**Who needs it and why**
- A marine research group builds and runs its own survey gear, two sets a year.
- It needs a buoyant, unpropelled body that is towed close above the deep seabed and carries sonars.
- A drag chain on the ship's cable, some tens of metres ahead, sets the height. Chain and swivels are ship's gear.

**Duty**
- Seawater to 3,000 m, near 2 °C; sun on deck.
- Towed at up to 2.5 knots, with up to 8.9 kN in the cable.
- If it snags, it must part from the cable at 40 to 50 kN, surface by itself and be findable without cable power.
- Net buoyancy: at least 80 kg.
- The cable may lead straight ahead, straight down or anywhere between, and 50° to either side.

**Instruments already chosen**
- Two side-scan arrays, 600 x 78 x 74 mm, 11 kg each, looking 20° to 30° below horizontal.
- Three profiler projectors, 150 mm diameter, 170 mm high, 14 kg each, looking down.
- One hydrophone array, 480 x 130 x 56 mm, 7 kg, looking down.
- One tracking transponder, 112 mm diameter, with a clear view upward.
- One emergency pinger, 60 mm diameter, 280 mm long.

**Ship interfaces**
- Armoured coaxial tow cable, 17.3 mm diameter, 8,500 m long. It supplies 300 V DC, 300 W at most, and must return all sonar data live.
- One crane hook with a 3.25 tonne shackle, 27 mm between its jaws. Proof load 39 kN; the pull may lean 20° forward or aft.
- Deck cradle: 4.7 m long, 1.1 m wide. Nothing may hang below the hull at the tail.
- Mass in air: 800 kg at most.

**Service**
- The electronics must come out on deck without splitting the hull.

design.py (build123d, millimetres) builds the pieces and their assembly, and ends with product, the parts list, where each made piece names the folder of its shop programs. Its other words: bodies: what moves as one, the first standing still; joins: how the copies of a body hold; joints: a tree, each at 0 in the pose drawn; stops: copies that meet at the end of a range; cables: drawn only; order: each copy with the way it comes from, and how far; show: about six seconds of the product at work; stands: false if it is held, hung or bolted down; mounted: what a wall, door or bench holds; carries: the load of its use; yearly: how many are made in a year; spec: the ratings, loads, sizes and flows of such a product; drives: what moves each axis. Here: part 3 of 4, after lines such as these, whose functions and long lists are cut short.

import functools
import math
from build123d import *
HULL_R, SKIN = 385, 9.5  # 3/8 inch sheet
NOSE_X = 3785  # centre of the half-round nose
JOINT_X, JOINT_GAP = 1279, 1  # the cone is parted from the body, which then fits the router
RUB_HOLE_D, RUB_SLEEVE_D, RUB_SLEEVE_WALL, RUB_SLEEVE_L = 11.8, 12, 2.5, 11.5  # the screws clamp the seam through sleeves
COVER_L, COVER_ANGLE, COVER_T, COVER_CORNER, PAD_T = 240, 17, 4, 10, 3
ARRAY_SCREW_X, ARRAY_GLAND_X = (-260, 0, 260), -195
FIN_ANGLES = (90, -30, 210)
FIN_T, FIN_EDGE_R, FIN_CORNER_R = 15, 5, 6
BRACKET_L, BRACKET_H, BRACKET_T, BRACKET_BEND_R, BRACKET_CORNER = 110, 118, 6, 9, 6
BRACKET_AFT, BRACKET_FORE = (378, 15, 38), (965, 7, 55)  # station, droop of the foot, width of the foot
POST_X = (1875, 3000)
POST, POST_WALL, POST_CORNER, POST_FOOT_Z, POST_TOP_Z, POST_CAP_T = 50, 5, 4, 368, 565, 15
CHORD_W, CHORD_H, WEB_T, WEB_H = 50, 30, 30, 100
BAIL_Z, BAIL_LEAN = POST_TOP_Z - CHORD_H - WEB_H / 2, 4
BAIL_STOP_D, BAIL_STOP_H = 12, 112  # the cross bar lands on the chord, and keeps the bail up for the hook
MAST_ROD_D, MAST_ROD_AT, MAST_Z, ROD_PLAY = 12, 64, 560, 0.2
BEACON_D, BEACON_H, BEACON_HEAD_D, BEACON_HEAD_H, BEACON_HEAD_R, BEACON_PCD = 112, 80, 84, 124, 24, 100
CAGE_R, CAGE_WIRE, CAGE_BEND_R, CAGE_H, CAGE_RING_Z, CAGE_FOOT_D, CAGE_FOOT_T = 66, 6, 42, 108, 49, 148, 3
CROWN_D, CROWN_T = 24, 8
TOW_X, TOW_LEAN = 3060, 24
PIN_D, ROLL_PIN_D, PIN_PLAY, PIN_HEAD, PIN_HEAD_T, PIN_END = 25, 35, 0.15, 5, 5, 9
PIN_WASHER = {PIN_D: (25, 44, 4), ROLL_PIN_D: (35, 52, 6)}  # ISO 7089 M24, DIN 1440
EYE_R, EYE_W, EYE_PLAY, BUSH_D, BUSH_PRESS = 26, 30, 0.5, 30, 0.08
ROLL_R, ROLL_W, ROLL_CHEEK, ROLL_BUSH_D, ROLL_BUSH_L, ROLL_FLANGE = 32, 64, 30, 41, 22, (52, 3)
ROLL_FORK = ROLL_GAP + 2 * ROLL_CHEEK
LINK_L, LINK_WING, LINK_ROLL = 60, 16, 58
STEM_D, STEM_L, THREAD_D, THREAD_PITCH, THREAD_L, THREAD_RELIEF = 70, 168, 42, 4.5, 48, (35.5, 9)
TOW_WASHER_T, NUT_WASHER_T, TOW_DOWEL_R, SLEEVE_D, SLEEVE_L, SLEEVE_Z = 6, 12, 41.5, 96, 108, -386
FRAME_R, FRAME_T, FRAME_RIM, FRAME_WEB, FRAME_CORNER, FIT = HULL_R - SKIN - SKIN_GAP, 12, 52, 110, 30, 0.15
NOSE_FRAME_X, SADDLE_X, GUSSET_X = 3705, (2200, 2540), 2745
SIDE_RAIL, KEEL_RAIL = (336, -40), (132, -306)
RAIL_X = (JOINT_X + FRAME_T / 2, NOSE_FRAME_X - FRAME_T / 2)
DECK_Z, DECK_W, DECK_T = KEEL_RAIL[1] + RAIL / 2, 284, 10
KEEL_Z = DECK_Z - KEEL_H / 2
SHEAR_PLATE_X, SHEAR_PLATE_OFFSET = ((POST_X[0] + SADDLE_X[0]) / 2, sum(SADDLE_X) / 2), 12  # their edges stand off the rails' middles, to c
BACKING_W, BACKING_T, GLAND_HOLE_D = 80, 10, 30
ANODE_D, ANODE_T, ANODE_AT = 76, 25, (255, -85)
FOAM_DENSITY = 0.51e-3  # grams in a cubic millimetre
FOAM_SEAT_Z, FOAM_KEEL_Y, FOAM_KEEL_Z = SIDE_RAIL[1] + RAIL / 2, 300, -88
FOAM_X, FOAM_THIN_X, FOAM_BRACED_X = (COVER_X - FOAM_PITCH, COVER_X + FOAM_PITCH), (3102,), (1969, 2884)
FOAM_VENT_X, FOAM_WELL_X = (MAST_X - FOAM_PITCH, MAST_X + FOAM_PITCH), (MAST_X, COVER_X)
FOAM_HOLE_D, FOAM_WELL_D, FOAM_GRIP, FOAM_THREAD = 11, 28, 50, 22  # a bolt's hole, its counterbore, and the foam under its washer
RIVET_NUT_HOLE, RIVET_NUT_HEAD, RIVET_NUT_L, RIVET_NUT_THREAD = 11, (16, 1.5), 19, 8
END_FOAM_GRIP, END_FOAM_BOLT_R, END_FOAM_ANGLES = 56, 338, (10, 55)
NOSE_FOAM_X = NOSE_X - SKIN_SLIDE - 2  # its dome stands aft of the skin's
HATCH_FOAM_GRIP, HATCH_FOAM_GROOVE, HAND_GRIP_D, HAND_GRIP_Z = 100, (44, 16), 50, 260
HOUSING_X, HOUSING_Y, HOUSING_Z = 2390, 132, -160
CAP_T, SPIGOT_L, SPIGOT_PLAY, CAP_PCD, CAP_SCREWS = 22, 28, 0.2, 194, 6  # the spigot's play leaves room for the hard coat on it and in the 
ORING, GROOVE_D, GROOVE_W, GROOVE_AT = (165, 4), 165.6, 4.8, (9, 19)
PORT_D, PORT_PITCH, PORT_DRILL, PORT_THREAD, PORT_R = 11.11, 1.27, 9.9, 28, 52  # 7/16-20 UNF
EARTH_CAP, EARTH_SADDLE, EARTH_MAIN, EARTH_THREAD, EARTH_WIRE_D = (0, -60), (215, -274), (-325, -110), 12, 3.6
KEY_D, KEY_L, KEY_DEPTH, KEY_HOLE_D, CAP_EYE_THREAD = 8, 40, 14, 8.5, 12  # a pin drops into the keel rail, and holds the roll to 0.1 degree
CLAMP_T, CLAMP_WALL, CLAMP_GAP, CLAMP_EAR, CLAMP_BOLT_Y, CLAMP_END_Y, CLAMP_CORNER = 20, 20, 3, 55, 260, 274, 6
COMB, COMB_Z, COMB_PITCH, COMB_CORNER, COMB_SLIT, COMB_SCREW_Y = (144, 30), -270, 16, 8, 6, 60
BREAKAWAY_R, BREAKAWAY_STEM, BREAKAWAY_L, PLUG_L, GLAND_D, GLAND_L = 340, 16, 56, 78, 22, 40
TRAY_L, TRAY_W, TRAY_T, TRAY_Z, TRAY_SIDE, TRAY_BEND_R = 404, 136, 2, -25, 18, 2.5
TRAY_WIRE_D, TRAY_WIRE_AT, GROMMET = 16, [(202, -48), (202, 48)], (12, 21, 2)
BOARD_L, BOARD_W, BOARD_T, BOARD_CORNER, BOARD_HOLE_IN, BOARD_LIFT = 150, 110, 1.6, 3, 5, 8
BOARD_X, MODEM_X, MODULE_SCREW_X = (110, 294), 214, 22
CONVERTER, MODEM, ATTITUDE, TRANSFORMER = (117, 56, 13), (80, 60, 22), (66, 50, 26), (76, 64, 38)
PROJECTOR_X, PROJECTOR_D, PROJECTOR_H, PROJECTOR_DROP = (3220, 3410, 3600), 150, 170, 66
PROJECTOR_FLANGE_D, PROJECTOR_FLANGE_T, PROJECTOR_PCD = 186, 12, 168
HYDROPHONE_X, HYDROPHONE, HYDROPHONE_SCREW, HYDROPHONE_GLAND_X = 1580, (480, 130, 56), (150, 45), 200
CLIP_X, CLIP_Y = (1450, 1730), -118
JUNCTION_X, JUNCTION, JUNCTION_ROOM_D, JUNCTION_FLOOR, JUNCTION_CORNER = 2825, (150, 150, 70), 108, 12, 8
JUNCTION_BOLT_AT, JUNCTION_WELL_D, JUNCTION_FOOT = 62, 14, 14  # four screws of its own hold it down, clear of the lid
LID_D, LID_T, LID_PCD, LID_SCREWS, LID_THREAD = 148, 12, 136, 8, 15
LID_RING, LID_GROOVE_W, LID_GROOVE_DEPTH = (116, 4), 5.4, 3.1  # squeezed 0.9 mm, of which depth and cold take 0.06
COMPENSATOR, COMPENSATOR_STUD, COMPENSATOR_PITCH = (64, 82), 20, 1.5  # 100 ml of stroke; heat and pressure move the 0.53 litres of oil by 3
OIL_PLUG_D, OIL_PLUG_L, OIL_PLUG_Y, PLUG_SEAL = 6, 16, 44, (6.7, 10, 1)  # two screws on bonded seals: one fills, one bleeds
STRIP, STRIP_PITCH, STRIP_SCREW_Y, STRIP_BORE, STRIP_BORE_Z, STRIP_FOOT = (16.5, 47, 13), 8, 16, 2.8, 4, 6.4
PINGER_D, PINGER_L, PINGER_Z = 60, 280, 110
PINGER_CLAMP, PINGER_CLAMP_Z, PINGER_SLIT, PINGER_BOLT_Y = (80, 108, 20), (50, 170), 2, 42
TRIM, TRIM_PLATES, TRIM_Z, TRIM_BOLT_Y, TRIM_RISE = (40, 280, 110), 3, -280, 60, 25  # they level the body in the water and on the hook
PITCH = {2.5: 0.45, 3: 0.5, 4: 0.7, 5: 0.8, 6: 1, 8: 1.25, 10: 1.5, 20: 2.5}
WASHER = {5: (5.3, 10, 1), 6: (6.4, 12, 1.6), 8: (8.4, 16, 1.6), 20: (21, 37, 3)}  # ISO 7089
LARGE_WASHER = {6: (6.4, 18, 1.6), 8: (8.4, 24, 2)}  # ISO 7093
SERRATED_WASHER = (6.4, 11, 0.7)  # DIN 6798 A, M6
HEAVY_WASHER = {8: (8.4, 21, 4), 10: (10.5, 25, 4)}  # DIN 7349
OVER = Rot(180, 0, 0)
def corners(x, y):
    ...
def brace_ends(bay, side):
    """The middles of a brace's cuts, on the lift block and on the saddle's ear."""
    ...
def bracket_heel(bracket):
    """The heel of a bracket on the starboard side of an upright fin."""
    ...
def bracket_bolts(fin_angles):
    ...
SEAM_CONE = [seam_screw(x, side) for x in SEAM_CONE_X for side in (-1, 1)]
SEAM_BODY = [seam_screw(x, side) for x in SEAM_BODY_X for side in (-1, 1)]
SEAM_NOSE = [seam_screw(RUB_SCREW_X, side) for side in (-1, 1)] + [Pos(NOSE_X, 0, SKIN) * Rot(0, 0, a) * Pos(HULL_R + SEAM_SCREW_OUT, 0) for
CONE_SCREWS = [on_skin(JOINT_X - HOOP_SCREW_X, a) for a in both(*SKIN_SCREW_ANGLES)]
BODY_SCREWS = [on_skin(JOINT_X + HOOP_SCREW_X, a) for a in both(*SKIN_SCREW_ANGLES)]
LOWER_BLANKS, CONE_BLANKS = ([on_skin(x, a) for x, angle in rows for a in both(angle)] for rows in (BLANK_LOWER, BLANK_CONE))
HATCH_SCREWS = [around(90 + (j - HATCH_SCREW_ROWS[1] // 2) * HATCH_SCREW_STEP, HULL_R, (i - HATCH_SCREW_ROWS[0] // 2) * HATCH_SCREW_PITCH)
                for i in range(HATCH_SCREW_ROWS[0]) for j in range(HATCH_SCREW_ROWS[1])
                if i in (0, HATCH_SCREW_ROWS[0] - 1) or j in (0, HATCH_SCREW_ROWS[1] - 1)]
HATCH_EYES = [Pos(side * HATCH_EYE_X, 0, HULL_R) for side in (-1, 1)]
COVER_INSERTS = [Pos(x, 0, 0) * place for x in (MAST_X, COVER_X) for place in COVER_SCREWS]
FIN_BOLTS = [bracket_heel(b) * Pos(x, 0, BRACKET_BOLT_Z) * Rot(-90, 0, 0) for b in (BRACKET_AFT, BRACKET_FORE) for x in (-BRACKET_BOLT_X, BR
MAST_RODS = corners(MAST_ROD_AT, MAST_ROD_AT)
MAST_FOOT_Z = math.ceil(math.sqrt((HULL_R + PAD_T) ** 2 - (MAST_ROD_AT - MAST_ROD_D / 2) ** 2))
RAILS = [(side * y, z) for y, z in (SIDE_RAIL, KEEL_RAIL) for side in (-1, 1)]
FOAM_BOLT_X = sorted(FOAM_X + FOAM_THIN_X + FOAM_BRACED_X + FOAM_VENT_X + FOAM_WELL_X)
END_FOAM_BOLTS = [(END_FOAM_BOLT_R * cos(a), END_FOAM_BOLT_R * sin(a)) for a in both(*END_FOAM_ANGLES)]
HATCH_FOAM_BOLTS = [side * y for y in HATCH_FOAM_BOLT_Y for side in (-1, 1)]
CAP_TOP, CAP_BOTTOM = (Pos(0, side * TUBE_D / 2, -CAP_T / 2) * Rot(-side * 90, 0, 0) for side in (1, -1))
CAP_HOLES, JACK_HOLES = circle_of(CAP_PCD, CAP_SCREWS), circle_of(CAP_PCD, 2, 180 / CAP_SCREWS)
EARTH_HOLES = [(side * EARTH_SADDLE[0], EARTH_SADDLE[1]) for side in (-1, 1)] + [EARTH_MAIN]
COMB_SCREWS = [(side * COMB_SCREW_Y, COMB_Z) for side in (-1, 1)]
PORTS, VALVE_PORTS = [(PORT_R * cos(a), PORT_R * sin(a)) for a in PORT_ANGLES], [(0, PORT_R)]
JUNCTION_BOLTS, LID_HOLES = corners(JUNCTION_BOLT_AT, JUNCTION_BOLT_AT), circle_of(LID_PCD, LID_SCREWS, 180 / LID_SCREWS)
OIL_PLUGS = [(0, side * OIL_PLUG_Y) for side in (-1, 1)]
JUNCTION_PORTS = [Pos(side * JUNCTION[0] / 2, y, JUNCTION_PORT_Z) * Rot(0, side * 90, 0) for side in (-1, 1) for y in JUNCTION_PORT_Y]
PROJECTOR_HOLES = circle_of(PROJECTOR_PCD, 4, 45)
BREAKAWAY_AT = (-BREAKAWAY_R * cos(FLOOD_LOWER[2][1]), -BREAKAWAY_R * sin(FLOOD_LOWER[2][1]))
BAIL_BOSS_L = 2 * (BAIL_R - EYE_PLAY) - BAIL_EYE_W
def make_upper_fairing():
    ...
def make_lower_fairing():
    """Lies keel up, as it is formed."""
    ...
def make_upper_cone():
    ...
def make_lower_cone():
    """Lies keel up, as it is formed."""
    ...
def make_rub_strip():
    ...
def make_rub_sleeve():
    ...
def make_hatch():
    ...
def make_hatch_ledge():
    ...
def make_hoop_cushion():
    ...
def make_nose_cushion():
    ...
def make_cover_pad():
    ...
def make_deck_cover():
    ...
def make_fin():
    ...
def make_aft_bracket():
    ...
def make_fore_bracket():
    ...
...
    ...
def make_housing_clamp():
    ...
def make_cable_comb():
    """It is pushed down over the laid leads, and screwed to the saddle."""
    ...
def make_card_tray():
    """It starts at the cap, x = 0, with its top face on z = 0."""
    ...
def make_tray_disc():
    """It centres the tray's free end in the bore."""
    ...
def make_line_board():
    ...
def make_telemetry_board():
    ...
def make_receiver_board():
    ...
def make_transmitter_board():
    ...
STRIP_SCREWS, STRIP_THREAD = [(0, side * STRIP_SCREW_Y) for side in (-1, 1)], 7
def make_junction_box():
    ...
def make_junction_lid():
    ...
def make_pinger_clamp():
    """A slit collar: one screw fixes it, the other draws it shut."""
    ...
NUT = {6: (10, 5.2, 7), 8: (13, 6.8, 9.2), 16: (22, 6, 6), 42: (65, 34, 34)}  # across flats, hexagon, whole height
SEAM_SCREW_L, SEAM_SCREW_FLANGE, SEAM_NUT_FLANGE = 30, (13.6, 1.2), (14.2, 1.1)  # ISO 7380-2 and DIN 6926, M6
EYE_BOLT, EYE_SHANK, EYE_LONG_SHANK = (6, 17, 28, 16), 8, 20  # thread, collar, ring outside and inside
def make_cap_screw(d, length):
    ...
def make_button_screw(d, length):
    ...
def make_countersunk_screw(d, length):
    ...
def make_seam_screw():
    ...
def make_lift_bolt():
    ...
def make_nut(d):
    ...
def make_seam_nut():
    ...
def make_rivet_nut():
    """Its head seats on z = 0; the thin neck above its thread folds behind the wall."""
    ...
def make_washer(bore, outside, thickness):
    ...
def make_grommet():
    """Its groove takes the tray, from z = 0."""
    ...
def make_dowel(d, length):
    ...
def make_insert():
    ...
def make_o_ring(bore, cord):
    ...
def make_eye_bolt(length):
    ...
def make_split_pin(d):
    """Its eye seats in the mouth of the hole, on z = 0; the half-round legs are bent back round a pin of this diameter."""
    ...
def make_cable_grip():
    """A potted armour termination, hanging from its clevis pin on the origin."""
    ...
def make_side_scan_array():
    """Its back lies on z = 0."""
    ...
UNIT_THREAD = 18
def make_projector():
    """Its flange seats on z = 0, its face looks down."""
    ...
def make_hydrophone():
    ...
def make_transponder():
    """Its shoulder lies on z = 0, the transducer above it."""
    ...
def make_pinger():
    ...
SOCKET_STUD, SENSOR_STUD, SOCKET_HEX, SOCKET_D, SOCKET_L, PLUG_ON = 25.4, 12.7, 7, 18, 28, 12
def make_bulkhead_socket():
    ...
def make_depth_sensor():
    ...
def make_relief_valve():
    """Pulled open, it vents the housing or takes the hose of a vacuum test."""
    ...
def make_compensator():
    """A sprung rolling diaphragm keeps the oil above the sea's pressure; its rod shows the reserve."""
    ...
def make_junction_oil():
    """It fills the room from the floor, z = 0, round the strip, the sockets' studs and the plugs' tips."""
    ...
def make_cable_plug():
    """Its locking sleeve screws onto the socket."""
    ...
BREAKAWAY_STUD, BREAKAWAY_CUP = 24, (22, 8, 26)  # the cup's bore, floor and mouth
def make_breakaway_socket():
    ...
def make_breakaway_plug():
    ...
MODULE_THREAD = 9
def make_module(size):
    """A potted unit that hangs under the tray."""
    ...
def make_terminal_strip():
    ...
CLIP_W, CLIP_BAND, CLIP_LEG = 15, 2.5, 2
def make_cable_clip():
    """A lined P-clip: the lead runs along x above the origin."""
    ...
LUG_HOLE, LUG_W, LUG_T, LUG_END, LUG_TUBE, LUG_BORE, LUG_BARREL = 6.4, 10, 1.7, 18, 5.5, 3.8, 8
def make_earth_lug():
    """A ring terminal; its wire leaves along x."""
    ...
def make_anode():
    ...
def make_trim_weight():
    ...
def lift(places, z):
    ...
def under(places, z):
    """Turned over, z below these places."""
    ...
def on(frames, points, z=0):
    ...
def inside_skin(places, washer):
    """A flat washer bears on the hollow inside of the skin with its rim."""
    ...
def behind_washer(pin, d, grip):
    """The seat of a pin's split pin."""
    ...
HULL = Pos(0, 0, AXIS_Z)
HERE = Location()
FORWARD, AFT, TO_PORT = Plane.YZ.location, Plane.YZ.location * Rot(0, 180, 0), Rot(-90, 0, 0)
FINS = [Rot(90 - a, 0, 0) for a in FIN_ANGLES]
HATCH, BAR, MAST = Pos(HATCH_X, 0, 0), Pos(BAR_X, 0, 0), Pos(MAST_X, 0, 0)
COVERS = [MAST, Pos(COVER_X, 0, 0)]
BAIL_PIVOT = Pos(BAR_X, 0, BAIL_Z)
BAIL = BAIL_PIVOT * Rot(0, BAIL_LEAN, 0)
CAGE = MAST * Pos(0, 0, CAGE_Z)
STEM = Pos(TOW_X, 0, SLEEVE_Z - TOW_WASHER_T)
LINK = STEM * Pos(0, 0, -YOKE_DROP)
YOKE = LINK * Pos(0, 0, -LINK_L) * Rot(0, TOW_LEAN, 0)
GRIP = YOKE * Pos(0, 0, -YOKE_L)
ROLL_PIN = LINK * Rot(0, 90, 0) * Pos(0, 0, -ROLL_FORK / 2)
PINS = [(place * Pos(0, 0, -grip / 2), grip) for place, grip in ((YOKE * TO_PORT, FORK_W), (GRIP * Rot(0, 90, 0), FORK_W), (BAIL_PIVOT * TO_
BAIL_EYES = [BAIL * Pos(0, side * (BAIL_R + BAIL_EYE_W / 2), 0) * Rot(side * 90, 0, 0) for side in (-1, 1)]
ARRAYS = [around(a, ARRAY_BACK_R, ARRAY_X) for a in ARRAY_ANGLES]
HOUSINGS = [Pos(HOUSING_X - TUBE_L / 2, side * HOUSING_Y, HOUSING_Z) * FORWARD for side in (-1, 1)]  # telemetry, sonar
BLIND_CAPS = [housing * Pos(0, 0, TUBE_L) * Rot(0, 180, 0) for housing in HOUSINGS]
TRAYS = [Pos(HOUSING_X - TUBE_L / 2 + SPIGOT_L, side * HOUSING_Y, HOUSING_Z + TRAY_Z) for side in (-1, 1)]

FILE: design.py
BAYS = on(TRAYS, [(x, 0) for x in BOARD_X])  # line, telemetry, receiver, transmitter
CAP_PORTS = under(on(HOUSINGS, PORTS), CAP_T)
DECK = Pos(0, 0, DECK_Z + DECK_T)
JUNCTION_AT = DECK * Pos(JUNCTION_X, 0, 0)
HYDROPHONE_AT = Pos(HYDROPHONE_X, 0, DECK_Z)
PROJECTORS = on([DECK], [(x, 0) for x in PROJECTOR_X])
TAIL_FACE, NOSE_FACE = Pos(JOINT_X - FRAME_T / 2, 0, 0) * AFT, Pos(NOSE_FRAME_X + FRAME_T / 2, 0, 0) * FORWARD
PINGER = Pos(JOINT_X - FRAME_T / 2 - PINGER_CLAMP[0] / 2, 0, PINGER_Z)
BREAKAWAY = Pos(SADDLE_X[0] + FRAME_T / 2, *BREAKAWAY_AT) * FORWARD
SOCKETS = CAP_PORTS[:4] + CAP_PORTS[5:] + [JUNCTION_AT * p for p in JUNCTION_PORTS] + under([MAST], BEACON_H - MAST_Z)
CLAMP_SEATS = on([Pos(x, 0, HOUSING_Z + CLAMP_GAP + CLAMP_EAR) for x in SADDLE_X], [(0, y) for y in CLAMP_BOLTS])
FOOT_BOLTS = bracket_bolts(FIN_ANGLES)
BLANKS = [OVER * p for p in LOWER_BLANKS] + CONE_BLANKS
FOOT_WASHERS, BLANK_WASHERS = inside_skin(FOOT_BOLTS, HEAVY_WASHER[8]), inside_skin(BLANKS, WASHER[6])
EYE_WASHERS = inside_skin([HATCH * p for p in HATCH_EYES], WASHER[6])
COVER_SEATS = lift(COVER_INSERTS, PAD_T + COVER_T)
RUB_SLEEVES = SEAM_NOSE + under(SEAM_NOSE, 2 * SKIN)
RUB_SEATS, SEAM_SEATS = lift(RUB_SLEEVES, RUB_SLEEVE_L), under(SEAM_BODY + SEAM_CONE, 2 * SKIN)
POST_CAPS = [Pos(x, 0, POST_TOP_Z) for x in POST_X]
LID_TOP = JUNCTION_AT * Pos(0, 0, JUNCTION[2] + LID_T)
RIVET_NUTS = [Pos(x, side * SIDE_RAIL[0], FOAM_SEAT_Z) for side in (-1, 1) for x in FOAM_BOLT_X]
FOAM_SEATS = lift(RIVET_NUTS, FOAM_GRIP) + on([TAIL_FACE, NOSE_FACE], END_FOAM_BOLTS, END_FOAM_GRIP)
SLAB_SEATS = [Pos(x, y, FOAM_SEAT_Z + HATCH_FOAM_GRIP) for x in SADDLE_X for y in HATCH_FOAM_BOLTS]
SADDLE_BACKS = [Pos(x - FRAME_T / 2, 0, 0) * AFT for x in SADDLE_X]
COMB_SEATS = on(SADDLE_BACKS, COMB_SCREWS, FRAME_T)
TRIM_SEATS = on([TAIL_FACE], TRIM_HOLES, TRIM_PLATES * TRIM[0])
EARTH_SEATS = ([place * Rot(0, 0, 90) for place in under(on(HOUSINGS, [EARTH_CAP]), CAP_T)]
               + [SADDLE_BACKS[0] * Pos(-y, z) * Rot(0, 0, turn) for (y, z), turn in zip(EARTH_HOLES, (180, 0, -90))])
EARTH_LUGS = lift(EARTH_SEATS, SERRATED_WASHER[2])
ANODES = on([TAIL_FACE, NOSE_FACE], ANODE_HOLES)


def brackets(bracket):
    return [fin * side for fin in FINS for side in (Pos(0, FIN_T, 0) * bracket_heel(bracket) * Rot(0, 0, 180), bracket_heel(bracket))]


def braces(bay):
    def place(head, foot):
        along = (foot - head).normalized()
        return Plane((head + foot) / 2, x_dir=along * abs(along.X) - Vector(math.copysign(1, along.X), 0, 0), z_dir=along).location

    return [place(*brace_ends(bay, side)) for side in (-1, 1)]


def shear_plate_at(x, side):
    foot, head = (Vector(x, side * y, z) for y, z in (SHEAR_PLATE_FOOT, SHEAR_PLATE_HEAD))
    along = Vector(-side, 0, 0)
    return Plane((foot + head) / 2, x_dir=along, z_dir=along.cross(head - foot)).location


PLACES = {
    "Upper fairing": [HERE], "Lower fairing": [OVER], "Upper cone": [HERE], "Lower cone": [OVER],
    "Skin screw": [half * p for half in (OVER, HERE) for p in BODY_SCREWS + CONE_SCREWS],
    "Hoop cushion": [Pos(JOINT_X, 0, 0)], "Nose cushion": [Pos(NOSE_FRAME_X, 0, 0)],
    "Seam screw": SEAM_BODY + SEAM_CONE, "Seam nut": SEAM_SEATS + lift(RUB_SEATS[len(SEAM_NOSE):], LARGE_WASHER[6][2]),
    "Blanking screw": BLANKS, "Blanking washer": BLANK_WASHERS, "Blanking nut": lift(BLANK_WASHERS, WASHER[6][2]),
    "Rub strip": [Pos(NOSE_X, 0, SKIN), Pos(NOSE_X, 0, -SKIN) * OVER], "Rub sleeve": RUB_SLEEVES,
    "Rub washer": RUB_SEATS, "Rub screw": lift(RUB_SEATS[:len(SEAM_NOSE)], LARGE_WASHER[6][2]),
    "Hatch": [HATCH], "Hatch ledge": [HATCH], "Hatch screw": [HATCH * p for p in HATCH_SCREWS], "Hatch insert": lift([HATCH * p for p in HATCH_SCREWS], -SKIN),
    "Eye bolt": [HATCH * p for p in HATCH_EYES], "Eye washer": EYE_WASHERS, "Eye nut": lift(EYE_WASHERS, WASHER[6][2]),
    "Cover pad": COVERS, "Mast base": COVERS[:1], "Deck cover": COVERS[1:], "Cover insert": COVER_INSERTS,
    "Cover washer": COVER_SEATS, "Cover screw": lift(COVER_SEATS, WASHER[6][2]),
    "Fin": FINS, "Aft bracket": brackets(BRACKET_AFT), "Fore bracket": brackets(BRACKET_FORE),
    "Foot bolt": lift(FOOT_BOLTS, BRACKET_T), "Foot washer": FOOT_WASHERS, "Foot nut": lift(FOOT_WASHERS, HEAVY_WASHER[8][2]),
    "Fin bolt": lift([fin * p for fin in FINS for p in FIN_BOLTS], BRACKET_T), "Fin nut": under([fin * p for fin in FINS for p in FIN_BOLTS], FIN_T + BRACKET_T),
    "Post": [Pos(x, 0, POST_FOOT_Z) for x in POST_X], "Post cap": POST_CAPS, "Chord": [BAR * Pos(0, 0, POST_TOP_Z - CHORD_H / 2)],
    "Web": [BAIL_PIVOT * TO_PORT], "Bail boss": lift([BAIL_PIVOT * TO_PORT], -BAIL_BOSS_L / 2),
    "Lift washer": lift(POST_CAPS, POST_CAP_T), "Lift bolt": lift(POST_CAPS, POST_CAP_T + WASHER[20][2]),
    "Bail": [BAIL], "Bail eye": BAIL_EYES, "Bail bush": BAIL_EYES, "Bail stop": [BAIL * Pos(0, 0, BAIL_STOP_H) * TO_PORT],
    "Mast rod": on([MAST], MAST_RODS, MAST_FOOT_Z), "Mast plate": lift([MAST], MAST_Z),
    "Mast washer": on([CAGE], MAST_RODS), "Mast screw": on([CAGE], MAST_RODS, WASHER[6][2]),
    "Transponder": lift([MAST], MAST_Z), "Transponder screw": on([CAGE], BEACON_SCREWS, CAGE_FOOT_T),

    "Cage foot": [CAGE], "Cage rib": [CAGE * Rot(0, 0, 90 * k) for k in range(4)], "Cage ring": lift([CAGE], CAGE_RING_Z),
    "Cage crown": lift([CAGE], CAGE_H - CROWN_T / 2), "Cage eye": lift([CAGE], CAGE_H + CROWN_T / 2),
    "Belly yoke": [STEM], "Tow dowel": on([STEM], TOW_DOWELS, -DOWEL_DEPTH + 1), "Tow washer": [STEM],
    "Nut washer": lift([STEM], TOW_WASHER_T + SLEEVE_L), "Tow nut": lift([STEM], TOW_WASHER_T + SLEEVE_L + NUT_WASHER_T),
    "Cross link": [LINK], "Small yoke": [YOKE], "Cable grip": [GRIP],
    "Roll bush": [LINK * Pos(side * ROLL_W / 2, 0, 0) * Rot(0, -side * 90, 0) for side in (-1, 1)],
    "Roll pin": [ROLL_PIN], "Roll washer": lift([ROLL_PIN], ROLL_FORK), "Roll split pin": [behind_washer(ROLL_PIN, ROLL_PIN_D, ROLL_FORK)],
    "Pivot bush": lift([LINK * Pos(0, 0, -LINK_L) * TO_PORT, GRIP * Rot(0, 90, 0)], -EYE_W / 2),
    "Shear pin": [PINS[1][0]], "Pivot pin": [PINS[0][0]], "Bail pin": [PINS[2][0]],
    "Pin washer": [pin * Pos(0, 0, grip) for pin, grip in PINS], "Split pin": [behind_washer(pin, PIN_D, grip) for pin, grip in PINS],
    "Tail frame": [Pos(JOINT_X, 0, 0)], "Hoop": [Pos(JOINT_X, 0, 0)], "Lift frame": [Pos(x, 0, 0) for x in POST_X], "Nose frame": [Pos(NOSE_FRAME_X, 0, 0)],
    "Saddle": [Pos(x, 0, 0) for x in SADDLE_X], "Array gusset": [Pos(GUSSET_X, 0, 0) * Rot(0, 0, a) for a in (180, 0)],
    "Side rail": [Pos(RAIL_X[0], y, z) * FORWARD for y, z in RAILS[:2]], "Rail": [Pos(RAIL_X[0], y, z) * FORWARD for y, z in RAILS[2:]],
    "Aft brace": braces(0), "Fore brace": braces(1), "Keel": [Pos(TOW_X, 0, KEEL_Z)], "Tow sleeve": [Pos(TOW_X, 0, SLEEVE_Z)],
    "Shear plate": [shear_plate_at(x, side) for x in SHEAR_PLATE_X for side in (-1, 1)],
    "Lift block": [Pos(x, 0, POST_FOOT_Z) for x in POST_X], "Array backing": lift(ARRAYS, -BACKING_T),
    "Belly plate": [Pos(BELLY_MID, 0, DECK_Z)], "Hydrophone deck": [HYDROPHONE_AT], "Junction deck": [Pos(JUNCTION_X, 0, DECK_Z)],
    "Anode": ANODES, "Anode screw": lift(ANODES, ANODE_T), "Trim weight": [TAIL_FACE * Pos(0, TRIM_Z, k * TRIM[0]) for k in range(TRIM_PLATES)],
    "Trim washer": TRIM_SEATS, "Trim screw": lift(TRIM_SEATS, HEAVY_WASHER[10][2]),
    "Foam block": [Pos(x, 0, 0) for x in FOAM_X], "Thin foam block": [Pos(x, 0, 0) for x in FOAM_THIN_X],
    "Vent foam block": [Pos(x, 0, 0) for x in FOAM_VENT_X], "Well foam block": [Pos(x, 0, 0) for x in FOAM_WELL_X],
    "Aft braced foam block": [Pos(FOAM_BRACED_X[0], 0, 0)], "Fore braced foam block": [Pos(FOAM_BRACED_X[1], 0, 0)],
    "Nose foam block": [Pos(NOSE_FOAM_X, 0, 0)], "Tail foam block": [Pos(TAIL_FACE.position)],
    "Hatch foam block": [HATCH], "Port foam block": [HATCH], "Starboard foam block": [HATCH],
    "Rivet nut": RIVET_NUTS, "Foam washer": FOAM_SEATS + SLAB_SEATS, "Foam screw": lift(FOAM_SEATS, LARGE_WASHER[8][2]), "Slab screw": lift(SLAB_SEATS, LARGE_WASHER[8][2]),
    "Side-scan array": ARRAYS, "Array screw": under(on(ARRAYS, [(x, 0) for x in ARRAY_SCREW_X]), BACKING_T),
    "Projector": PROJECTORS, "Projector screw": on(PROJECTORS, PROJECTOR_HOLES, PROJECTOR_FLANGE_T),
    "Hydrophone": [HYDROPHONE_AT], "Hydrophone screw": on([HYDROPHONE_AT], corners(*HYDROPHONE_SCREW), DECK_T), "Baffle": lift([HYDROPHONE_AT], DECK_T),
    "Cable clip": on([DECK], [(x, CLIP_Y) for x in CLIP_X]), "Clip screw": on([HYDROPHONE_AT], CLIP_TAPPED, DECK_T + CLIP_LEG),
    "Pinger": [PINGER], "Pinger clamp": [PINGER * Pos(0, 0, z - PINGER_Z) for z in PINGER_CLAMP_Z],
    "Pinger washer": on([TAIL_FACE], PINGER_HOLES, PINGER_CLAMP[0]), "Pinger screw": on([TAIL_FACE], PINGER_HOLES, PINGER_CLAMP[0] + WASHER[8][2]),
    "Pressure tube": HOUSINGS, "Connector cap": HOUSINGS, "Blind cap": BLIND_CAPS,
    "O-ring": [cap * Pos(0, 0, z) for cap in HOUSINGS + BLIND_CAPS for z in GROOVE_AT], "Cap screw": under(on(HOUSINGS + BLIND_CAPS, CAP_HOLES), CAP_T),
    "Relief valve": under(on(BLIND_CAPS, VALVE_PORTS), CAP_T), "Housing eye": [cap * CAP_TOP for cap in HOUSINGS + BLIND_CAPS],
    "Housing key": lift([cap * CAP_BOTTOM for cap in HOUSINGS], 1 - KEY_DEPTH),
    "Housing liner": [Pos(x, side * HOUSING_Y, HOUSING_Z) * OVER for side in (-1, 1) for x in SADDLE_X],
    "Housing clamp": [Pos(x, 0, HOUSING_Z) for x in SADDLE_X], "Clamp washer": CLAMP_SEATS, "Clamp screw": lift(CLAMP_SEATS, WASHER[6][2]),
    "Cable comb": [Pos(x - FRAME_T, 0, COMB_Z) for x in SADDLE_X], "Comb washer": COMB_SEATS, "Comb screw": lift(COMB_SEATS, LARGE_WASHER[6][2]),
    "Earth washer": EARTH_SEATS, "Earth lug": EARTH_LUGS, "Earth screw": lift(EARTH_LUGS, LUG_T),
    "Card tray": TRAYS, "Grommet": on(TRAYS, TRAY_WIRE_AT, -TRAY_T),
    "Tray disc": lift(HOUSINGS, SPIGOT_L + TRAY_L), "Standoff": on(TRAYS, STANDOFFS, -TRAY_T),
    "Tray screw": on(HOUSINGS, TRAY_SCREWS, SPIGOT_L + TRAY_T) + under(on(HOUSINGS, TRAY_SCREWS), TRAY_T - SPIGOT_L - TRAY_L),
    "Converter": lift(BAYS[:1], -TRAY_T), "Attitude sensor": lift(BAYS[1:2], -TRAY_T), "Matching transformer": lift(BAYS[2:], -TRAY_T),
    "Coax modem": on(TRAYS[:1], [(MODEM_X, 0)], -TRAY_T), "Module screw": on(TRAYS, MODULE_SCREWS[:4]) + on(TRAYS[:1], MODULE_SCREWS[4:]),
    "Line board": lift(BAYS[:1], BOARD_LIFT), "Telemetry board": lift(BAYS[1:2], BOARD_LIFT),
    "Receiver board": lift(BAYS[2:3], BOARD_LIFT), "Transmitter board": lift(BAYS[3:], BOARD_LIFT), "Board screw": on(TRAYS, STANDOFFS, BOARD_LIFT + BOARD_T),
    "Bulkhead socket": SOCKETS, "Cable plug": SOCKETS, "Depth sensor": CAP_PORTS[4:5],
    "Breakaway socket": [BREAKAWAY], "Breakaway plug": [BREAKAWAY], "Breakaway nut": under([BREAKAWAY], FRAME_T),
    "Junction box": [JUNCTION_AT], "Junction lid": lift([JUNCTION_AT], JUNCTION[2]), "Lid ring": lift([JUNCTION_AT], JUNCTION[2] - LID_GROOVE_DEPTH / 2),
    "Junction washer": on([LID_TOP], LID_HOLES), "Junction screw": on([LID_TOP], LID_HOLES, WASHER[5][2]),
    "Box washer": on([JUNCTION_AT], JUNCTION_BOLTS, JUNCTION_FOOT), "Box screw": on([JUNCTION_AT], JUNCTION_BOLTS, JUNCTION_FOOT + WASHER[6][2]),
    "Compensator": [LID_TOP], "Plug seal": on([LID_TOP], OIL_PLUGS), "Oil plug": on([LID_TOP], OIL_PLUGS, PLUG_SEAL[2]), "Junction oil": lift([JUNCTION_AT], JUNCTION_FLOOR),
    "Terminal strip": lift([JUNCTION_AT], JUNCTION_FLOOR), "Strip screw": on([JUNCTION_AT], STRIP_SCREWS, JUNCTION_FLOOR + STRIP_FOOT),
}


def placed(name, piece):
    return [HULL * place * piece for place in PLACES[name]]


if __name__ == "__main__":
    assembly = Compound(children=[
        *placed("Upper fairing", make_upper_fairing()),  # Upper fairing
        *placed("Lower fairing", make_lower_fairing()),  # Lower fairing
        *placed("Upper cone", make_upper_cone()),  # Upper cone
        *placed("Lower cone", make_lower_cone()),  # Lower cone
        *placed("Skin screw", make_countersunk_screw(6, 20)),  # Skin screw
        *placed("Hoop cushion", make_hoop_cushion()),  # Hoop cushion
        *placed("Nose cushion", make_nose_cushion()),  # Nose cushion
        *placed("Seam screw", make_seam_screw()),  # Seam screw
        *placed("Seam nut", make_seam_nut()),  # Seam nut
        *placed("Blanking screw", make_button_screw(6, 20)),  # Blanking screw
        *placed("Blanking washer", make_washer(*WASHER[6])),  # Blanking washer
        *placed("Blanking nut", make_nut(6)),  # Blanking nut
        *placed("Rub strip", make_rub_strip()),  # Rub strip
        *placed("Rub sleeve", make_rub_sleeve()),  # Rub sleeve
        *placed("Rub washer", make_washer(*LARGE_WASHER[6])),  # Rub washer
        *placed("Rub screw", make_button_screw(6, 60)),  # Rub screw
        *placed("Hatch", make_hatch()),  # Hatch
        *placed("Hatch ledge", make_hatch_ledge()),  # Hatch ledge
        *placed("Hatch screw", make_countersunk_screw(6, 16)),  # Hatch screw
        *placed("Hatch insert", make_insert()),  # Hatch insert
        *placed("Eye bolt", make_eye_bolt(EYE_LONG_SHANK)),  # Eye bolt
        *placed("Eye washer", make_washer(*WASHER[6])),  # Eye washer
        *placed("Eye nut", make_nut(6)),  # Eye nut
        *placed("Cover pad", make_cover_pad()),  # Cover pad
        *placed("Mast base", make_mast_base()),  # Mast base
        *placed("Deck cover", make_deck_cover()),  # Deck cover
        *placed("Cover insert", make_insert()),  # Cover insert
        *placed("Cover washer", make_washer(*WASHER[6])),  # Cover washer
        *placed("Cover screw", make_button_screw(6, 16)),  # Cover screw
        *placed("Fin", make_fin()),  # Fin
        *placed("Aft bracket", make_aft_bracket()),  # Aft bracket
        *placed("Fore bracket", make_fore_bracket()),  # Fore bracket
        *placed("Foot bolt", make_button_screw(8, 35)),  # Foot bolt
        *placed("Foot washer", make_washer(*HEAVY_WASHER[8])),  # Foot washer
        *placed("Foot nut", make_nut(8)),  # Foot nut
        *placed("Fin bolt", make_button_screw(8, 40)),  # Fin bolt
        *placed("Fin nut", make_nut(8)),  # Fin nut
        *placed("Post", make_post()),  # Post
        *placed("Post cap", make_post_cap()),  # Post cap
        *placed("Chord", make_chord()),  # Chord
        *placed("Web", make_web()),  # Web
        *placed("Bail boss", make_bail_boss()),  # Bail boss
        *placed("Lift washer", make_washer(*WASHER[20])),  # Lift washer
        *placed("Lift bolt", make_lift_bolt()),  # Lift bolt
        *placed("Bail", make_bail()),  # Bail
        *placed("Bail eye", make_bail_eye()),  # Bail eye
        *placed("Bail bush", make_bail_bush()),  # Bail bush
        *placed("Bail stop", make_bail_stop()),  # Bail stop
        *placed("Mast rod", make_mast_rod()),  # Mast rod
        *placed("Mast plate", make_mast_plate()),  # Mast plate
        *placed("Mast washer", make_washer(*WASHER[6])),  # Mast washer
        *placed("Mast screw", make_button_screw(6, 35)),  # Mast screw
        *placed("Transponder", make_transponder()),  # Transponder
        *placed("Transponder screw", make_cap_screw(5, 40)),  # Transponder screw
        *placed("Cage foot", make_cage_foot()),  # Cage foot
        *placed("Cage rib", make_cage_rib()),  # Cage rib
        *placed("Cage ring", make_cage_ring()),  # Cage ring
        *placed("Cage crown", make_cage_crown()),  # Cage crown
        *placed("Cage eye", make_eye_bolt(EYE_SHANK)),  # Cage eye
        *placed("Belly yoke", make_belly_yoke()),  # Belly yoke
        *placed("Tow dowel", make_dowel(DOWEL_D, DOWEL_L)),  # Tow dowel
        *placed("Tow washer", make_tow_washer()),  # Tow washer
        *placed("Nut washer", make_nut_washer()),  # Nut washer
        *placed("Tow nut", make_nut(THREAD_D)),  # Tow nut
        *placed("Cross link", make_cross_link()),  # Cross link
        *placed("Small yoke", make_small_yoke()),  # Small yoke
        *placed("Cable grip", make_cable_grip()),  # Cable grip
        *placed("Roll bush", make_roll_bush()),  # Roll bush
        *placed("Roll pin", make_roll_pin()),  # Roll pin
        *placed("Roll washer", make_washer(*PIN_WASHER[ROLL_PIN_D])),  # Roll washer
        *placed("Roll split pin", make_split_pin(ROLL_PIN_D)),  # Roll split pin
        *placed("Pivot bush", make_pivot_bush()),  # Pivot bush
        *placed("Pivot pin", make_pivot_pin()),  # Pivot pin
        *placed("Shear pin", make_shear_pin()),  # Shear pin
        *placed("Bail pin", make_bail_pin()),  # Bail pin
        *placed("Pin washer", make_washer(*PIN_WASHER[PIN_D])),  # Pin washer
        *placed("Split pin", make_split_pin(PIN_D)),  # Split pin
        *placed("Tail frame", make_tail_frame()),  # Tail frame
        *placed("Hoop", make_hoop()),  # Hoop
        *placed("Lift frame", make_lift_frame()),  # Lift frame
        *placed("Nose frame", make_nose_frame()),  # Nose frame
        *placed("Saddle", make_saddle()),  # Saddle
        *placed("Array gusset", make_array_gusset()),  # Array gusset
        *placed("Rail", make_rail()),  # Rail
        *placed("Side rail", make_side_rail()),  # Side rail
        *placed("Aft brace", make_aft_brace()),  # Aft brace
        *placed("Fore brace", make_fore_brace()),  # Fore brace
        *placed("Shear plate", make_shear_plate()),  # Shear plate
        *placed("Keel", make_keel()),  # Keel
        *placed("Tow sleeve", make_tow_sleeve()),  # Tow sleeve
        *placed("Lift block", make_lift_block()),  # Lift block
        *placed("Array backing", make_array_backing()),  # Array backing
        *placed("Belly plate", make_belly_plate()),  # Belly plate
        *placed("Hydrophone deck", make_hydrophone_deck()),  # Hydrophone deck
        *placed("Junction deck", make_junction_deck()),  # Junction deck
        *placed("Anode", make_anode()),  # Anode
        *placed("Anode screw", make_cap_screw(8, 35)),  # Anode screw
        *placed("Trim weight", make_trim_weight()),  # Trim weight
        *placed("Trim washer", make_washer(*HEAVY_WASHER[10])),  # Trim washer
        *placed("Trim screw", make_cap_screw(10, 140)),  # Trim screw
        *placed("Foam block", make_foam_block()),  # Foam block
        *placed("Thin foam block", make_thin_foam_block()),  # Thin foam block
        *placed("Vent foam block", make_vent_foam_block()),  # Vent foam block
        *placed("Well foam block", make_well_foam_block()),  # Well foam block
        *placed("Aft braced foam block", make_aft_braced_foam_block()),  # Aft braced foam block
        *placed("Fore braced foam block", make_fore_braced_foam_block()),  # Fore braced foam block
        *placed("Hatch foam block", make_hatch_foam_block()),  # Hatch foam block
        *placed("Port foam block", make_port_foam_block()),  # Port foam block
        *placed("Starboard foam block", make_starboard_foam_block()),  # Starboard foam block
        *placed("Nose foam block", make_nose_foam_block()),  # Nose foam block
        *placed("Tail foam block", make_tail_foam_block()),  # Tail foam block
        *placed("Rivet nut", make_rivet_nut()),  # Rivet nut
        *placed("Foam washer", make_washer(*LARGE_WASHER[8])),  # Foam washer
        *placed("Foam screw", make_cap_screw(8, 70)),  # Foam screw
        *placed("Slab screw", make_cap_screw(8, 120)),  # Slab screw
        *placed("Side-scan array", make_side_scan_array()),  # Side-scan array
        *placed("Array screw", make_cap_screw(8, 25)),  # Array screw
        *placed("Projector", make_projector()),  # Projector
        *placed("Projector screw", make_cap_screw(6, 20)),  # Projector screw
        *placed("Hydrophone", make_hydrophone()),  # Hydrophone
        *placed("Hydrophone screw", make_cap_screw(6, 25)),  # Hydrophone screw
        *placed("Baffle", make_baffle()),  # Baffle
        *placed("Cable clip", make_cable_clip()),  # Cable clip
        *placed("Clip screw", make_button_screw(6, 10)),  # Clip screw
        *placed("Pinger", make_pinger()),  # Pinger
        *placed("Pinger clamp", make_pinger_clamp()),  # Pinger clamp
        *placed("Pinger washer", make_washer(*WASHER[8])),  # Pinger washer
        *placed("Pinger screw", make_cap_screw(8, 90)),  # Pinger screw
        *placed("Pressure tube", make_pressure_tube()),  # Pressure tube
        *placed("Connector cap", make_connector_cap()),  # Connector cap
        *placed("Blind cap", make_blind_cap()),  # Blind cap
        *placed("O-ring", make_o_ring(*ORING)),  # O-ring
        *placed("Cap screw", make_cap_screw(6, 35)),  # Cap screw
        *placed("Relief valve", make_relief_valve()),  # Relief valve
        *placed("Housing eye", make_eye_bolt(EYE_SHANK)),  # Housing eye
        *placed("Housing key", make_dowel(KEY_D, KEY_L)),  # Housing key
        *placed("Housing liner", make_housing_liner()),  # Housing liner
        *placed("Housing clamp", make_housing_clamp()),  # Housing clamp
        *placed("Clamp washer", make_washer(*WASHER[6])),  # Clamp washer
        *placed("Clamp screw", make_cap_screw(6, 75)),  # Clamp screw
        *placed("Cable comb", make_cable_comb()),  # Cable comb
        *placed("Comb washer", make_washer(*LARGE_WASHER[6])),  # Comb washer
        *placed("Comb screw", make_button_screw(6, 25)),  # Comb screw
        *placed("Earth washer", make_washer(*SERRATED_WASHER)),  # Earth washer
        *placed("Earth lug", make_earth_lug()),  # Earth lug
        *placed("Earth screw", make_cap_screw(6, 12)),  # Earth screw
        *placed("Card tray", make_card_tray()),  # Card tray
        *placed("Grommet", make_grommet()),  # Grommet
        *placed("Tray disc", make_tray_disc()),  # Tray disc
        *placed("Standoff", make_washer(3, STANDOFF_D, TRAY_T + BOARD_LIFT)),  # Standoff
        *placed("Tray screw", make_cap_screw(4, 10)),  # Tray screw
        *placed("Converter", make_module(CONVERTER)),  # Converter
        *placed("Coax modem", make_module(MODEM)),  # Coax modem
        *placed("Attitude sensor", make_module(ATTITUDE)),  # Attitude sensor
        *placed("Matching transformer", make_module(TRANSFORMER)),  # Matching transformer
        *placed("Module screw", make_button_screw(4, 8)),  # Module screw
        *placed("Line board", make_line_board()),  # Line board
        *placed("Telemetry board", make_telemetry_board()),  # Telemetry board
        *placed("Receiver board", make_receiver_board()),  # Receiver board
        *placed("Transmitter board", make_transmitter_board()),  # Transmitter board
        *placed("Board screw", make_cap_screw(3, 8)),  # Board screw
        *placed("Bulkhead socket", make_bulkhead_socket()),  # Bulkhead socket
        *placed("Cable plug", make_cable_plug()),  # Cable plug
        *placed("Depth sensor", make_depth_sensor()),  # Depth sensor
        *placed("Breakaway socket", make_breakaway_socket()),  # Breakaway socket
        *placed("Breakaway plug", make_breakaway_plug()),  # Breakaway plug
        *placed("Breakaway nut", make_nut(16)),  # Breakaway nut
        *placed("Junction box", make_junction_box()),  # Junction box
        *placed("Lid ring", make_o_ring(*LID_RING)),  # Lid ring
        *placed("Junction lid", make_junction_lid()),  # Junction lid
        *placed("Junction washer", make_washer(*WASHER[5])),  # Junction washer
        *placed("Junction screw", make_cap_screw(5, 25)),  # Junction screw
        *placed("Box washer", make_washer(*WASHER[6])),  # Box washer
        *placed("Box screw", make_cap_screw(6, 25)),  # Box screw
        *placed("Compensator", make_compensator()),  # Compensator
        *placed("Plug seal", make_washer(*PLUG_SEAL)),  # Plug seal
        *placed("Oil plug", make_cap_screw(OIL_PLUG_D, OIL_PLUG_L)),  # Oil plug
        *placed("Junction oil", make_junction_oil()),  # Junction oil
        *placed("Terminal strip", make_terminal_strip()),  # Terminal strip
        *placed("Strip screw", make_cap_screw(2.5, 12)),  # Strip screw
    ])


# ---------------------------------------------------------------- the product

def copies(*names):
    return [f"{name}-{k + 1}" for name in names for k in range(len(PLACES[name]))]


def some(name, *numbers):
    return [f"{name}-{k}" for k in numbers]


def xyz(vector):
    return [round(value, 3) + 0 for value in vector]


def at(place):
    return xyz((HULL * place).position)


def made(material, finish, *names, **words):
    return {name: {"folder": name.lower().replace(" ", "_"), "material": material, "finish": finish, **words} for name in names}


def standard(size, finish="stainless steel"):
    return {"bought": size, "material": STAINLESS, "finish": finish}


def unit(name, material, finish, grams, *threads):
    return {"bought": name, "material": material, "finish": finish, "grams": grams, **({"threads": list(threads)} if threads else {})}


def thread(male, d, start, end, point=(0, 0), pitch=None):
    return {"male": male, "d": d, "pitch": pitch or PITCH[d], "from": [*point, start], "to": [*point, end]}


SHELL, PLATE, ALLOY, STAINLESS, ACETAL, RUBBER = "ASA", "aluminium 5052-H32", "aluminium 6061-T6", "stainless steel 316", "acetal (POM)", "rubber EPDM"
YELLOW, YELLOW_PAINT, FRAME_PAINT, BLACK = "#fcd116 plastic", "#fcd116 paint", "#26282b paint", "#17181c plastic"
MODULE_THREADS = [thread(False, 4, 0, -MODULE_THREAD, (side * MODULE_SCREW_X, 0)) for side in (-1, 1)]
FOAMS = {"Foam block": make_foam_block, "Thin foam block": make_thin_foam_block, "Vent foam block": make_vent_foam_block,
         "Well foam block": make_well_foam_block, "Aft braced foam block": make_aft_braced_foam_block, "Fore braced foam block": make_fore_braced_foam_block,
         "Nose foam block": make_nose_foam_block, "Tail foam block": make_tail_foam_block, "Hatch foam block": make_hatch_foam_block,
         "Port foam block": make_port_foam_block, "Starboard foam block": make_starboard_foam_block}

PIECES = {
    **made(SHELL, YELLOW, "Upper fairing", "Lower fairing", "Upper cone", "Lower cone", inside=BLACK),
    **made(SHELL, YELLOW, "Hatch", "Hatch ledge"),
    **made("foam", "black rubber", "Hoop cushion", "Nose cushion"),
    **made("HDPE", BLACK, "Fin"),
    **made(PLATE, "#17181c paint", "Aft bracket", "Fore bracket"),
    **made(RUBBER, "black rubber", "Rub strip", "Cover pad", "Housing liner", "Cable comb"),
    **made("rubber NBR", "black rubber", "Baffle"),
    **made(STAINLESS, "#26282b paint", "Deck cover"),
    **made(ALLOY, "aluminium", "Post", "Post cap", "Chord", "Web", "Bail boss"),
    **made("alloy steel 42CrMo4", "zinc steel", "Bail", "Bail eye", "Bail stop"),
    **made(STAINLESS, "stainless steel", "Rub sleeve", "Mast base", "Mast rod", "Cage foot", "Cage rib", "Cage ring", "Cage crown",
           "Tow washer", "Nut washer", "Cross link", "Small yoke", "Roll pin", "Pivot pin", "Bail pin"),
    **made(STAINLESS, "stainless steel", "Belly yoke", threads=[thread(True, THREAD_D, STEM_L, THREAD_Z, pitch=THREAD_PITCH)]),
    **made("phosphor bronze", "bronze", "Roll bush", "Pivot bush", "Shear pin"),
    **made(PLATE, FRAME_PAINT, "Tail frame", "Hoop", "Lift frame", "Nose frame", "Saddle", "Array gusset", "Array backing", "Belly plate", "Hydrophone deck", "Junction deck"),
    **made(ALLOY, FRAME_PAINT, "Rail", "Side rail", "Aft brace", "Fore brace", "Keel", "Tow sleeve", "Lift block"),
    **made(ALLOY, "black anodised aluminium", "Pressure tube", "Connector cap", "Blind cap"),
    **made(PLATE, "aluminium", "Card tray"),
    **made(ACETAL, BLACK, "Mast plate", "Housing clamp", "Pinger clamp", "Tray disc", "Junction box", "Junction lid", "Bail bush"),
    **made("FR4", "green", "Line board", "Telemetry board", "Receiver board", "Transmitter board"),
    **made(PLATE, FRAME_PAINT, "Shear plate"),

    # Glass spheres in epoxy: the foam's maker casts the modules to the hull's section, and proves them under pressure
    **{name: unit(f"syntactic buoyancy module, 510 kg/m3, 3000 m, {name.lower()}", "glass spheres in epoxy",
                  "#1e1e20 paint" if name.startswith(("Vent", "Nose")) else "#eadfc2 paint", round(FOAM_DENSITY * make().volume, -2)) for name, make in FOAMS.items()},
    "Skin screw": standard("ISO10642 M6x20", YELLOW_PAINT), "Rub screw": standard("ISO7380 M6x60"),
    "Blanking screw": standard("ISO7380 M6x20"), "Blanking washer": standard("ISO7089 M6"), "Blanking nut": standard("ISO7040 M6"),
    "Hatch screw": standard("ISO10642 M6x16"), "Hatch insert": {"bought": "INSERT M6x8"}, "Eye washer": standard("ISO7089 M6"), "Eye nut": standard("ISO7040 M6"),
    "Cover insert": {"bought": "INSERT M6x8"}, "Cover washer": standard("ISO7089 M6"), "Cover screw": standard("ISO7380 M6x16"),
    "Foot bolt": standard("ISO7380 M8x35", "blackened steel"), "Foot nut": standard("ISO7040 M8"),
    "Fin bolt": standard("ISO7380 M8x40", "blackened steel"), "Fin nut": standard("ISO7040 M8", "blackened steel"),
    "Lift washer": standard("ISO7089 M20"), "Lift bolt": standard("ISO4017 M20x240"),
    "Mast washer": standard("ISO7089 M6"), "Mast screw": standard("ISO7380 M6x35"), "Transponder screw": standard("ISO4762 M5x40"),
    "Tow dowel": standard("ISO2338 6x20"), "Pin washer": standard("ISO7089 M24"), "Foam screw": standard("ISO4762 M8x70"),
    "Anode screw": standard("ISO4762 M8x35"), "Trim screw": standard("ISO4762 M10x140"), "Array screw": standard("ISO4762 M8x25"),
    "Projector screw": standard("ISO4762 M6x20"), "Hydrophone screw": standard("ISO4762 M6x25"), "Clip screw": standard("ISO7380 M6x10"),
    "Pinger washer": standard("ISO7089 M8"), "Pinger screw": standard("ISO4762 M8x90"),
    "Cap screw": standard("ISO4762 M6x35"), "Clamp washer": standard("ISO7089 M6"), "Clamp screw": standard("ISO4762 M6x75"),
    "Standoff": {"bought": "STANDOFF M3x10"}, "Tray screw": standard("ISO4762 M4x10"), "Module screw": standard("ISO7380 M4x8"), "Board screw": standard("ISO4762 M3x8"),
    "Junction washer": standard("ISO7089 M5"), "Junction screw": standard("ISO4762 M5x25"), "Box washer": standard("ISO7089 M6"), "Box screw": standard("ISO4762 M6x25"),
    "Oil plug": standard("ISO4762 M6x16"), "Slab screw": standard("ISO4762 M8x120"),
    "Strip screw": standard("ISO4762 M2.5x12"), "Earth screw": standard("ISO4762 M6x12"), "Comb screw": standard("ISO7380 M6x25"), "Housing key": standard("ISO2338 8x40"),
    "O-ring": {"bought": "ORING 165x4", "material": "rubber NBR"}, "Lid ring": {"bought": "ORING 116x4", "material": "rubber NBR"},

    "Seam screw": unit("flanged button screw ISO7380-2 M6x30, stainless A4", STAINLESS, YELLOW_PAINT, 8.7, thread(True, 6, 0, -SEAM_SCREW_L)),
    "Seam nut": unit("flanged nylon-insert nut DIN6926 M6, stainless A4", STAINLESS, "stainless steel", 3.9, thread(False, 6, 0, SEAM_NUT_FLANGE[1] + NUT[6][1])),
    **dict.fromkeys(("Rub washer", "Comb washer"), unit("large washer ISO7093 M6, 18 x 1.6, stainless A4", STAINLESS, "stainless steel", 2.8)),
    "Foam washer": unit("large washer ISO7093 M8, 24 x 2, stainless A4", STAINLESS, "stainless steel", 6.3),

    "Rivet nut": unit("blind rivet nut M8, flat head, sheet 3-5.5, aluminium", ALLOY, "aluminium", 2.5, thread(False, 8, RIVET_NUT_THREAD - RIVET_NUT_L, -RIVET_NUT_L)),
    "Earth washer": unit("serrated washer DIN6798 A M6, stainless A4", STAINLESS, "stainless steel", 0.35),
    "Foot washer": unit("heavy washer DIN7349 M8, 21 x 4, stainless A4", STAINLESS, "stainless steel", 9.3),
    "Trim washer": unit("heavy washer DIN7349 M10, 25 x 4, stainless A4", STAINLESS, "stainless steel", 13),
    "Eye bolt": unit("small eye bolt M6, long shank, stainless A4", STAINLESS, "stainless steel", 27, thread(True, 6, 0, -EYE_LONG_SHANK)),
    **dict.fromkeys(("Cage eye", "Housing eye"), unit("small eye bolt M6, stainless A4", STAINLESS, "stainless steel", 24, thread(True, 6, 0, -EYE_SHANK))),
    "Tow nut": unit("all-metal lock nut M42, stainless A4", STAINLESS, "stainless steel", 650, thread(False, THREAD_D, 0, NUT[THREAD_D][2], pitch=THREAD_PITCH)),
    "Roll washer": unit("washer for clevis pins DIN1440, 35 x 52 x 6, stainless A4", STAINLESS, "stainless steel", 55),
    "Split pin": {**unit("opened split pin ISO1234 6.3 x 40, in 25 mm pin, stainless A4", STAINLESS, "stainless steel", 12), "set": True},
    "Roll split pin": {**unit("opened split pin ISO1234 8 x 56, in 35 mm pin, stainless A4", STAINLESS, "stainless steel", 26), "set": True},
    "Cable clip": unit("P-clip 10 mm, band 15 wide, rubber-lined stainless, M6", STAINLESS, "stainless steel", 11),
    "Grommet": {**unit("rubber grommet for a 16 mm hole, 16 x 12, 2 mm panel", "rubber", "black rubber", 1.44), "flexible": True},
    "Earth lug": unit("bare ring terminal 6 mm2, M6", "copper, tinned", "tin", 2.1),
    "Anode": unit("zinc disc anode 76 x 25", "zinc", "zinc", 730),
    "Trim weight": unit("lead trim plate 280 x 110 x 40", "lead", "dark grey paint", 13800),
    "Cable grip": unit("potted armour termination with clevis, for 17.3 mm tow cable, 90 kN", STAINLESS, "stainless steel", 3000),
    "Side-scan array": unit("side-scan sonar array 100 kHz, 3000 m, with moulded lead", "polyurethane", BLACK, 11000,
                            *[thread(False, 8, 0, UNIT_THREAD, (x, 0)) for x in ARRAY_SCREW_X]),
    "Projector": unit("sub-bottom profiler projector 3.5 kHz, 3000 m, with moulded lead", "polyurethane", BLACK, 14000),
    "Hydrophone": unit("hydrophone array 2 to 10 kHz, 3000 m, with moulded lead", "polyurethane", BLACK, 7000,
                       *[thread(False, 6, 0, -UNIT_THREAD, point) for point in corners(*HYDROPHONE_SCREW)]),
    "Transponder": unit("acoustic tracking transponder 48 V 5 W, 3000 m, with reserve battery and recovery flasher", ALLOY, "#14161d plastic", 3200,
                        *[thread(False, 5, 0, -UNIT_THREAD, point) for point in BEACON_SCREWS], thread(False, PORT_D, -BEACON_H, PORT_THREAD - BEACON_H, pitch=PORT_PITCH)),
    "Pinger": unit("emergency pinger 12 kHz, 3000 m, with its own battery and power-loss input", ALLOY, "#d9591c paint", 1600),
    "Depth sensor": unit("digital pressure sensor 350 bar, 0.01 %, 24 bit, RS-485, 12 to 48 V, 7/16-20 UNF", STAINLESS, "stainless steel", 130, thread(True, PORT_D, 0, -SENSOR_STUD, pitch=PORT_PITCH)),
    "Relief valve": unit("pressure relief valve with vacuum test port, opens at 0.7 bar, 700 bar outside, 7/16-20 UNF, with face seal", STAINLESS, "stainless steel", 38,
                         thread(True, PORT_D, 0, -SENSOR_STUD, pitch=PORT_PITCH)),
    "Compensator": unit("spring-loaded oil compensator 100 ml, 0.5 bar, M20 x 1.5, with face seal", ACETAL, BLACK, 280,
                        thread(True, COMPENSATOR_STUD, 0, -LID_T, pitch=COMPENSATOR_PITCH)),
    "Plug seal": unit("bonded seal M6, 6.7 x 10 x 1, stainless and nitrile", STAINLESS, "stainless steel", 0.3),
    "Junction oil": unit("insulating silicone oil, 50 cSt, degassed, 0.53 litres", "silicone oil", "clear", 510),
    "Bulkhead socket": unit("wet-mate bulkhead connector, 5 pins, 600 V 5 A, 700 bar, 7/16-20 UNF x 1 inch, with face seal", STAINLESS, "stainless steel", 52,
                            thread(True, PORT_D, 0, -SOCKET_STUD, pitch=PORT_PITCH), thread(True, SOCKET_D, PLUG_ON, SOCKET_L, pitch=1.5)),
    "Cable plug": unit("wet-mate cable connector, 5 pins, 600 V 5 A, keyed, with locking sleeve", "rubber CR", "black rubber", 40, thread(False, SOCKET_D, PLUG_ON, SOCKET_L, pitch=1.5)),
    "Breakaway socket": unit("pull-apart panel connector, two poles and earth, 1000 V, 700 bar", STAINLESS, "stainless steel", 130, thread(True, BREAKAWAY_STEM, 0, -BREAKAWAY_STUD, pitch=1.5)),
    "Breakaway plug": unit("pull-apart cable connector, two poles and earth, 1000 V, 700 bar", "rubber CR", "black rubber", 45),
    "Breakaway nut": unit("panel nut M16 x 1.5, stainless A4", STAINLESS, "stainless steel", 10, thread(False, BREAKAWAY_STEM, 0, NUT[16][2], pitch=1.5)),
    "Converter": unit("isolated DC converter 300 V to 48 V, 200 W", ALLOY, "black anodised aluminium", 230, *MODULE_THREADS),
    "Coax modem": unit("SHDSL line modem, 1.5 Mbit/s over 10 km of tow coax, RS-422, 48 V 6 W", ALLOY, "black anodised aluminium", 170, *MODULE_THREADS),
    "Attitude sensor": unit("heading, pitch and roll sensor, RS-485, 12 to 48 V 1 W", ALLOY, "#d9591c paint", 140, *MODULE_THREADS),
    "Matching transformer": unit("potted sonar matching transformer, 1 kW pulse", "epoxy", BLACK, 620, *MODULE_THREADS),
    "Terminal strip": unit("screw terminal strip, 6 ways at 8 mm, 450 V 24 A", "PA6", "white plastic", 13.4),
}


def join(kind, ones, others):
    return [[one, other, kind] for one in ones for other in others]


def pairs(kind, ones, others):
    return [[one, other, kind] for one, other in zip(ones, others)]


SIDE_RAILS, KEEL_RAILS = copies("Side rail"), copies("Rail")
DECKS = copies("Belly plate", "Hydrophone deck", "Junction deck")
HATCH_FOAM = copies("Hatch foam block", "Port foam block", "Starboard foam block")
HULL_FOAM = [copy for copy in copies(*FOAMS) if copy not in HATCH_FOAM + copies("Tail foam block")]
RAIL_NUTS = copies("Rivet nut")[:len(FOAM_BOLT_X)], copies("Rivet nut")[len(FOAM_BOLT_X):]

# Screws in tapped holes take a locking compound. Earth screws, anode screws, cap screws and lift bolts go in on bare seats
# with conductive grease, so that the anodes guard housings and bar too; the earth lugs are then sealed over
# The lift bolts are tightened to 150 N m.
JOINS = [
    # TIG fillet welds: frame, lifting bar, bail, mast and cage
    *join("weld", SIDE_RAILS + KEEL_RAILS, copies("Tail frame", "Lift frame", "Saddle", "Nose frame")),
    *pairs("weld", copies("Array gusset"), SIDE_RAILS), *join("weld", ["Hoop-1"], ["Tail frame-1"]),
    *join("weld", ["Keel-1"], ["Saddle-2", "Lift frame-2", "Tow sleeve-1", "Junction deck-1", "Belly plate-1"]), *pairs("weld", copies("Lift block"), copies("Lift frame")),
    *join("weld", copies("Aft brace"), ["Lift block-1", "Saddle-1"]), *join("weld", copies("Fore brace"), ["Lift block-2", "Saddle-2"]),
    *pairs("weld", copies("Array backing"), copies("Array gusset")), *join("weld", copies("Array backing"), ["Lift frame-2"]), *join("weld", DECKS, KEEL_RAILS),
    *pairs("weld", copies("Shear plate"), 2 * SIDE_RAILS), *pairs("weld", copies("Shear plate"), 2 * KEEL_RAILS),
    *join("weld", copies("Post"), copies("Chord", "Web")), *pairs("weld", copies("Post cap"), copies("Post")), *join("weld", ["Web-1"], ["Chord-1"]),
    *join("weld", ["Bail-1"], copies("Bail eye", "Bail stop")), *join("weld", ["Mast base-1"], copies("Mast rod")),
    *join("weld", copies("Cage rib"), copies("Cage foot", "Cage ring", "Cage crown")),
    # Solvent cement for the ledge, contact adhesive for the soft sheet
    *join("glue", ["Upper fairing-1"], ["Hatch ledge-1"]), *join("glue", ["Baffle-1"], ["Hydrophone deck-1"]),
    *pairs("glue", copies("Hoop cushion", "Nose cushion"), copies("Hoop", "Nose frame")),
    # The inserts are knurled and set hot; the standoffs clinch themselves into the tray
    *pairs("press", copies("Pivot bush"), copies("Cross link", "Small yoke")), *join("press", ["Cross link-1"], copies("Roll bush")),
    *pairs("press", copies("Bail bush"), copies("Bail eye")), *join("press", ["Web-1"], ["Bail boss-1"]),
    *join("press", ["Upper fairing-1"], copies("Cover insert")), *join("press", ["Hatch ledge-1"], copies("Hatch insert")),
    *join("press", ["Belly yoke-1"], copies("Tow dowel")), *pairs("press", copies("Housing key"), copies("Connector cap")),
    *join("press", ["Card tray-1"], copies("Standoff")[:8]), *join("press", ["Card tray-2"], copies("Standoff")[8:]),
    *join("crimp", SIDE_RAILS[:1], RAIL_NUTS[0]), *join("crimp", SIDE_RAILS[1:], RAIL_NUTS[1]),
    *join("press", ["Breakaway socket-1"], ["Breakaway plug-1"]),  # a detent, which the lead pulls apart once the pin has sheared
    *join("clamp", ["Pinger-1"], copies("Pinger clamp")), *pairs("clamp", 2 * copies("Housing clamp"), copies("Housing liner")),
]

BODIES = {
    "hull": copies("Lift frame"),
    "bail": copies("Bail", "Bail eye", "Bail stop", "Bail bush"),
    "link": [*copies("Cross link", "Roll bush"), "Pivot bush-1"],
    "yoke": ["Small yoke-1", "Pivot pin-1", "Pin washer-1", "Split pin-1", "Pivot bush-2"],
    "grip": ["Cable grip-1", "Shear pin-1", "Pin washer-2", "Split pin-2"],
}

BAIL_SWING, ROLL_SWING, PITCH_SWING, GRIP_SWING = 39.8, 59.8, 90.9, 91.1


def pivot(name, parent, child, place, axis, swing, lean=0):
    return {"name": name, "type": "hinge", "on": parent, "moves": child, "at": at(place), "axis": axis, "range": [-swing - lean, swing - lean], "holds_by": "load"}


JOINTS = [
    pivot("bail", "hull", "bail", BAIL_PIVOT, [0, 1, 0], BAIL_SWING, BAIL_LEAN),
    pivot("tow roll", "hull", "link", LINK, [1, 0, 0], ROLL_SWING),
    pivot("tow pitch", "link", "yoke", YOKE, [0, 1, 0], PITCH_SWING, TOW_LEAN),
    pivot("grip pin", "yoke", "grip", GRIP, xyz(GRIP.x_axis.direction), GRIP_SWING),
]
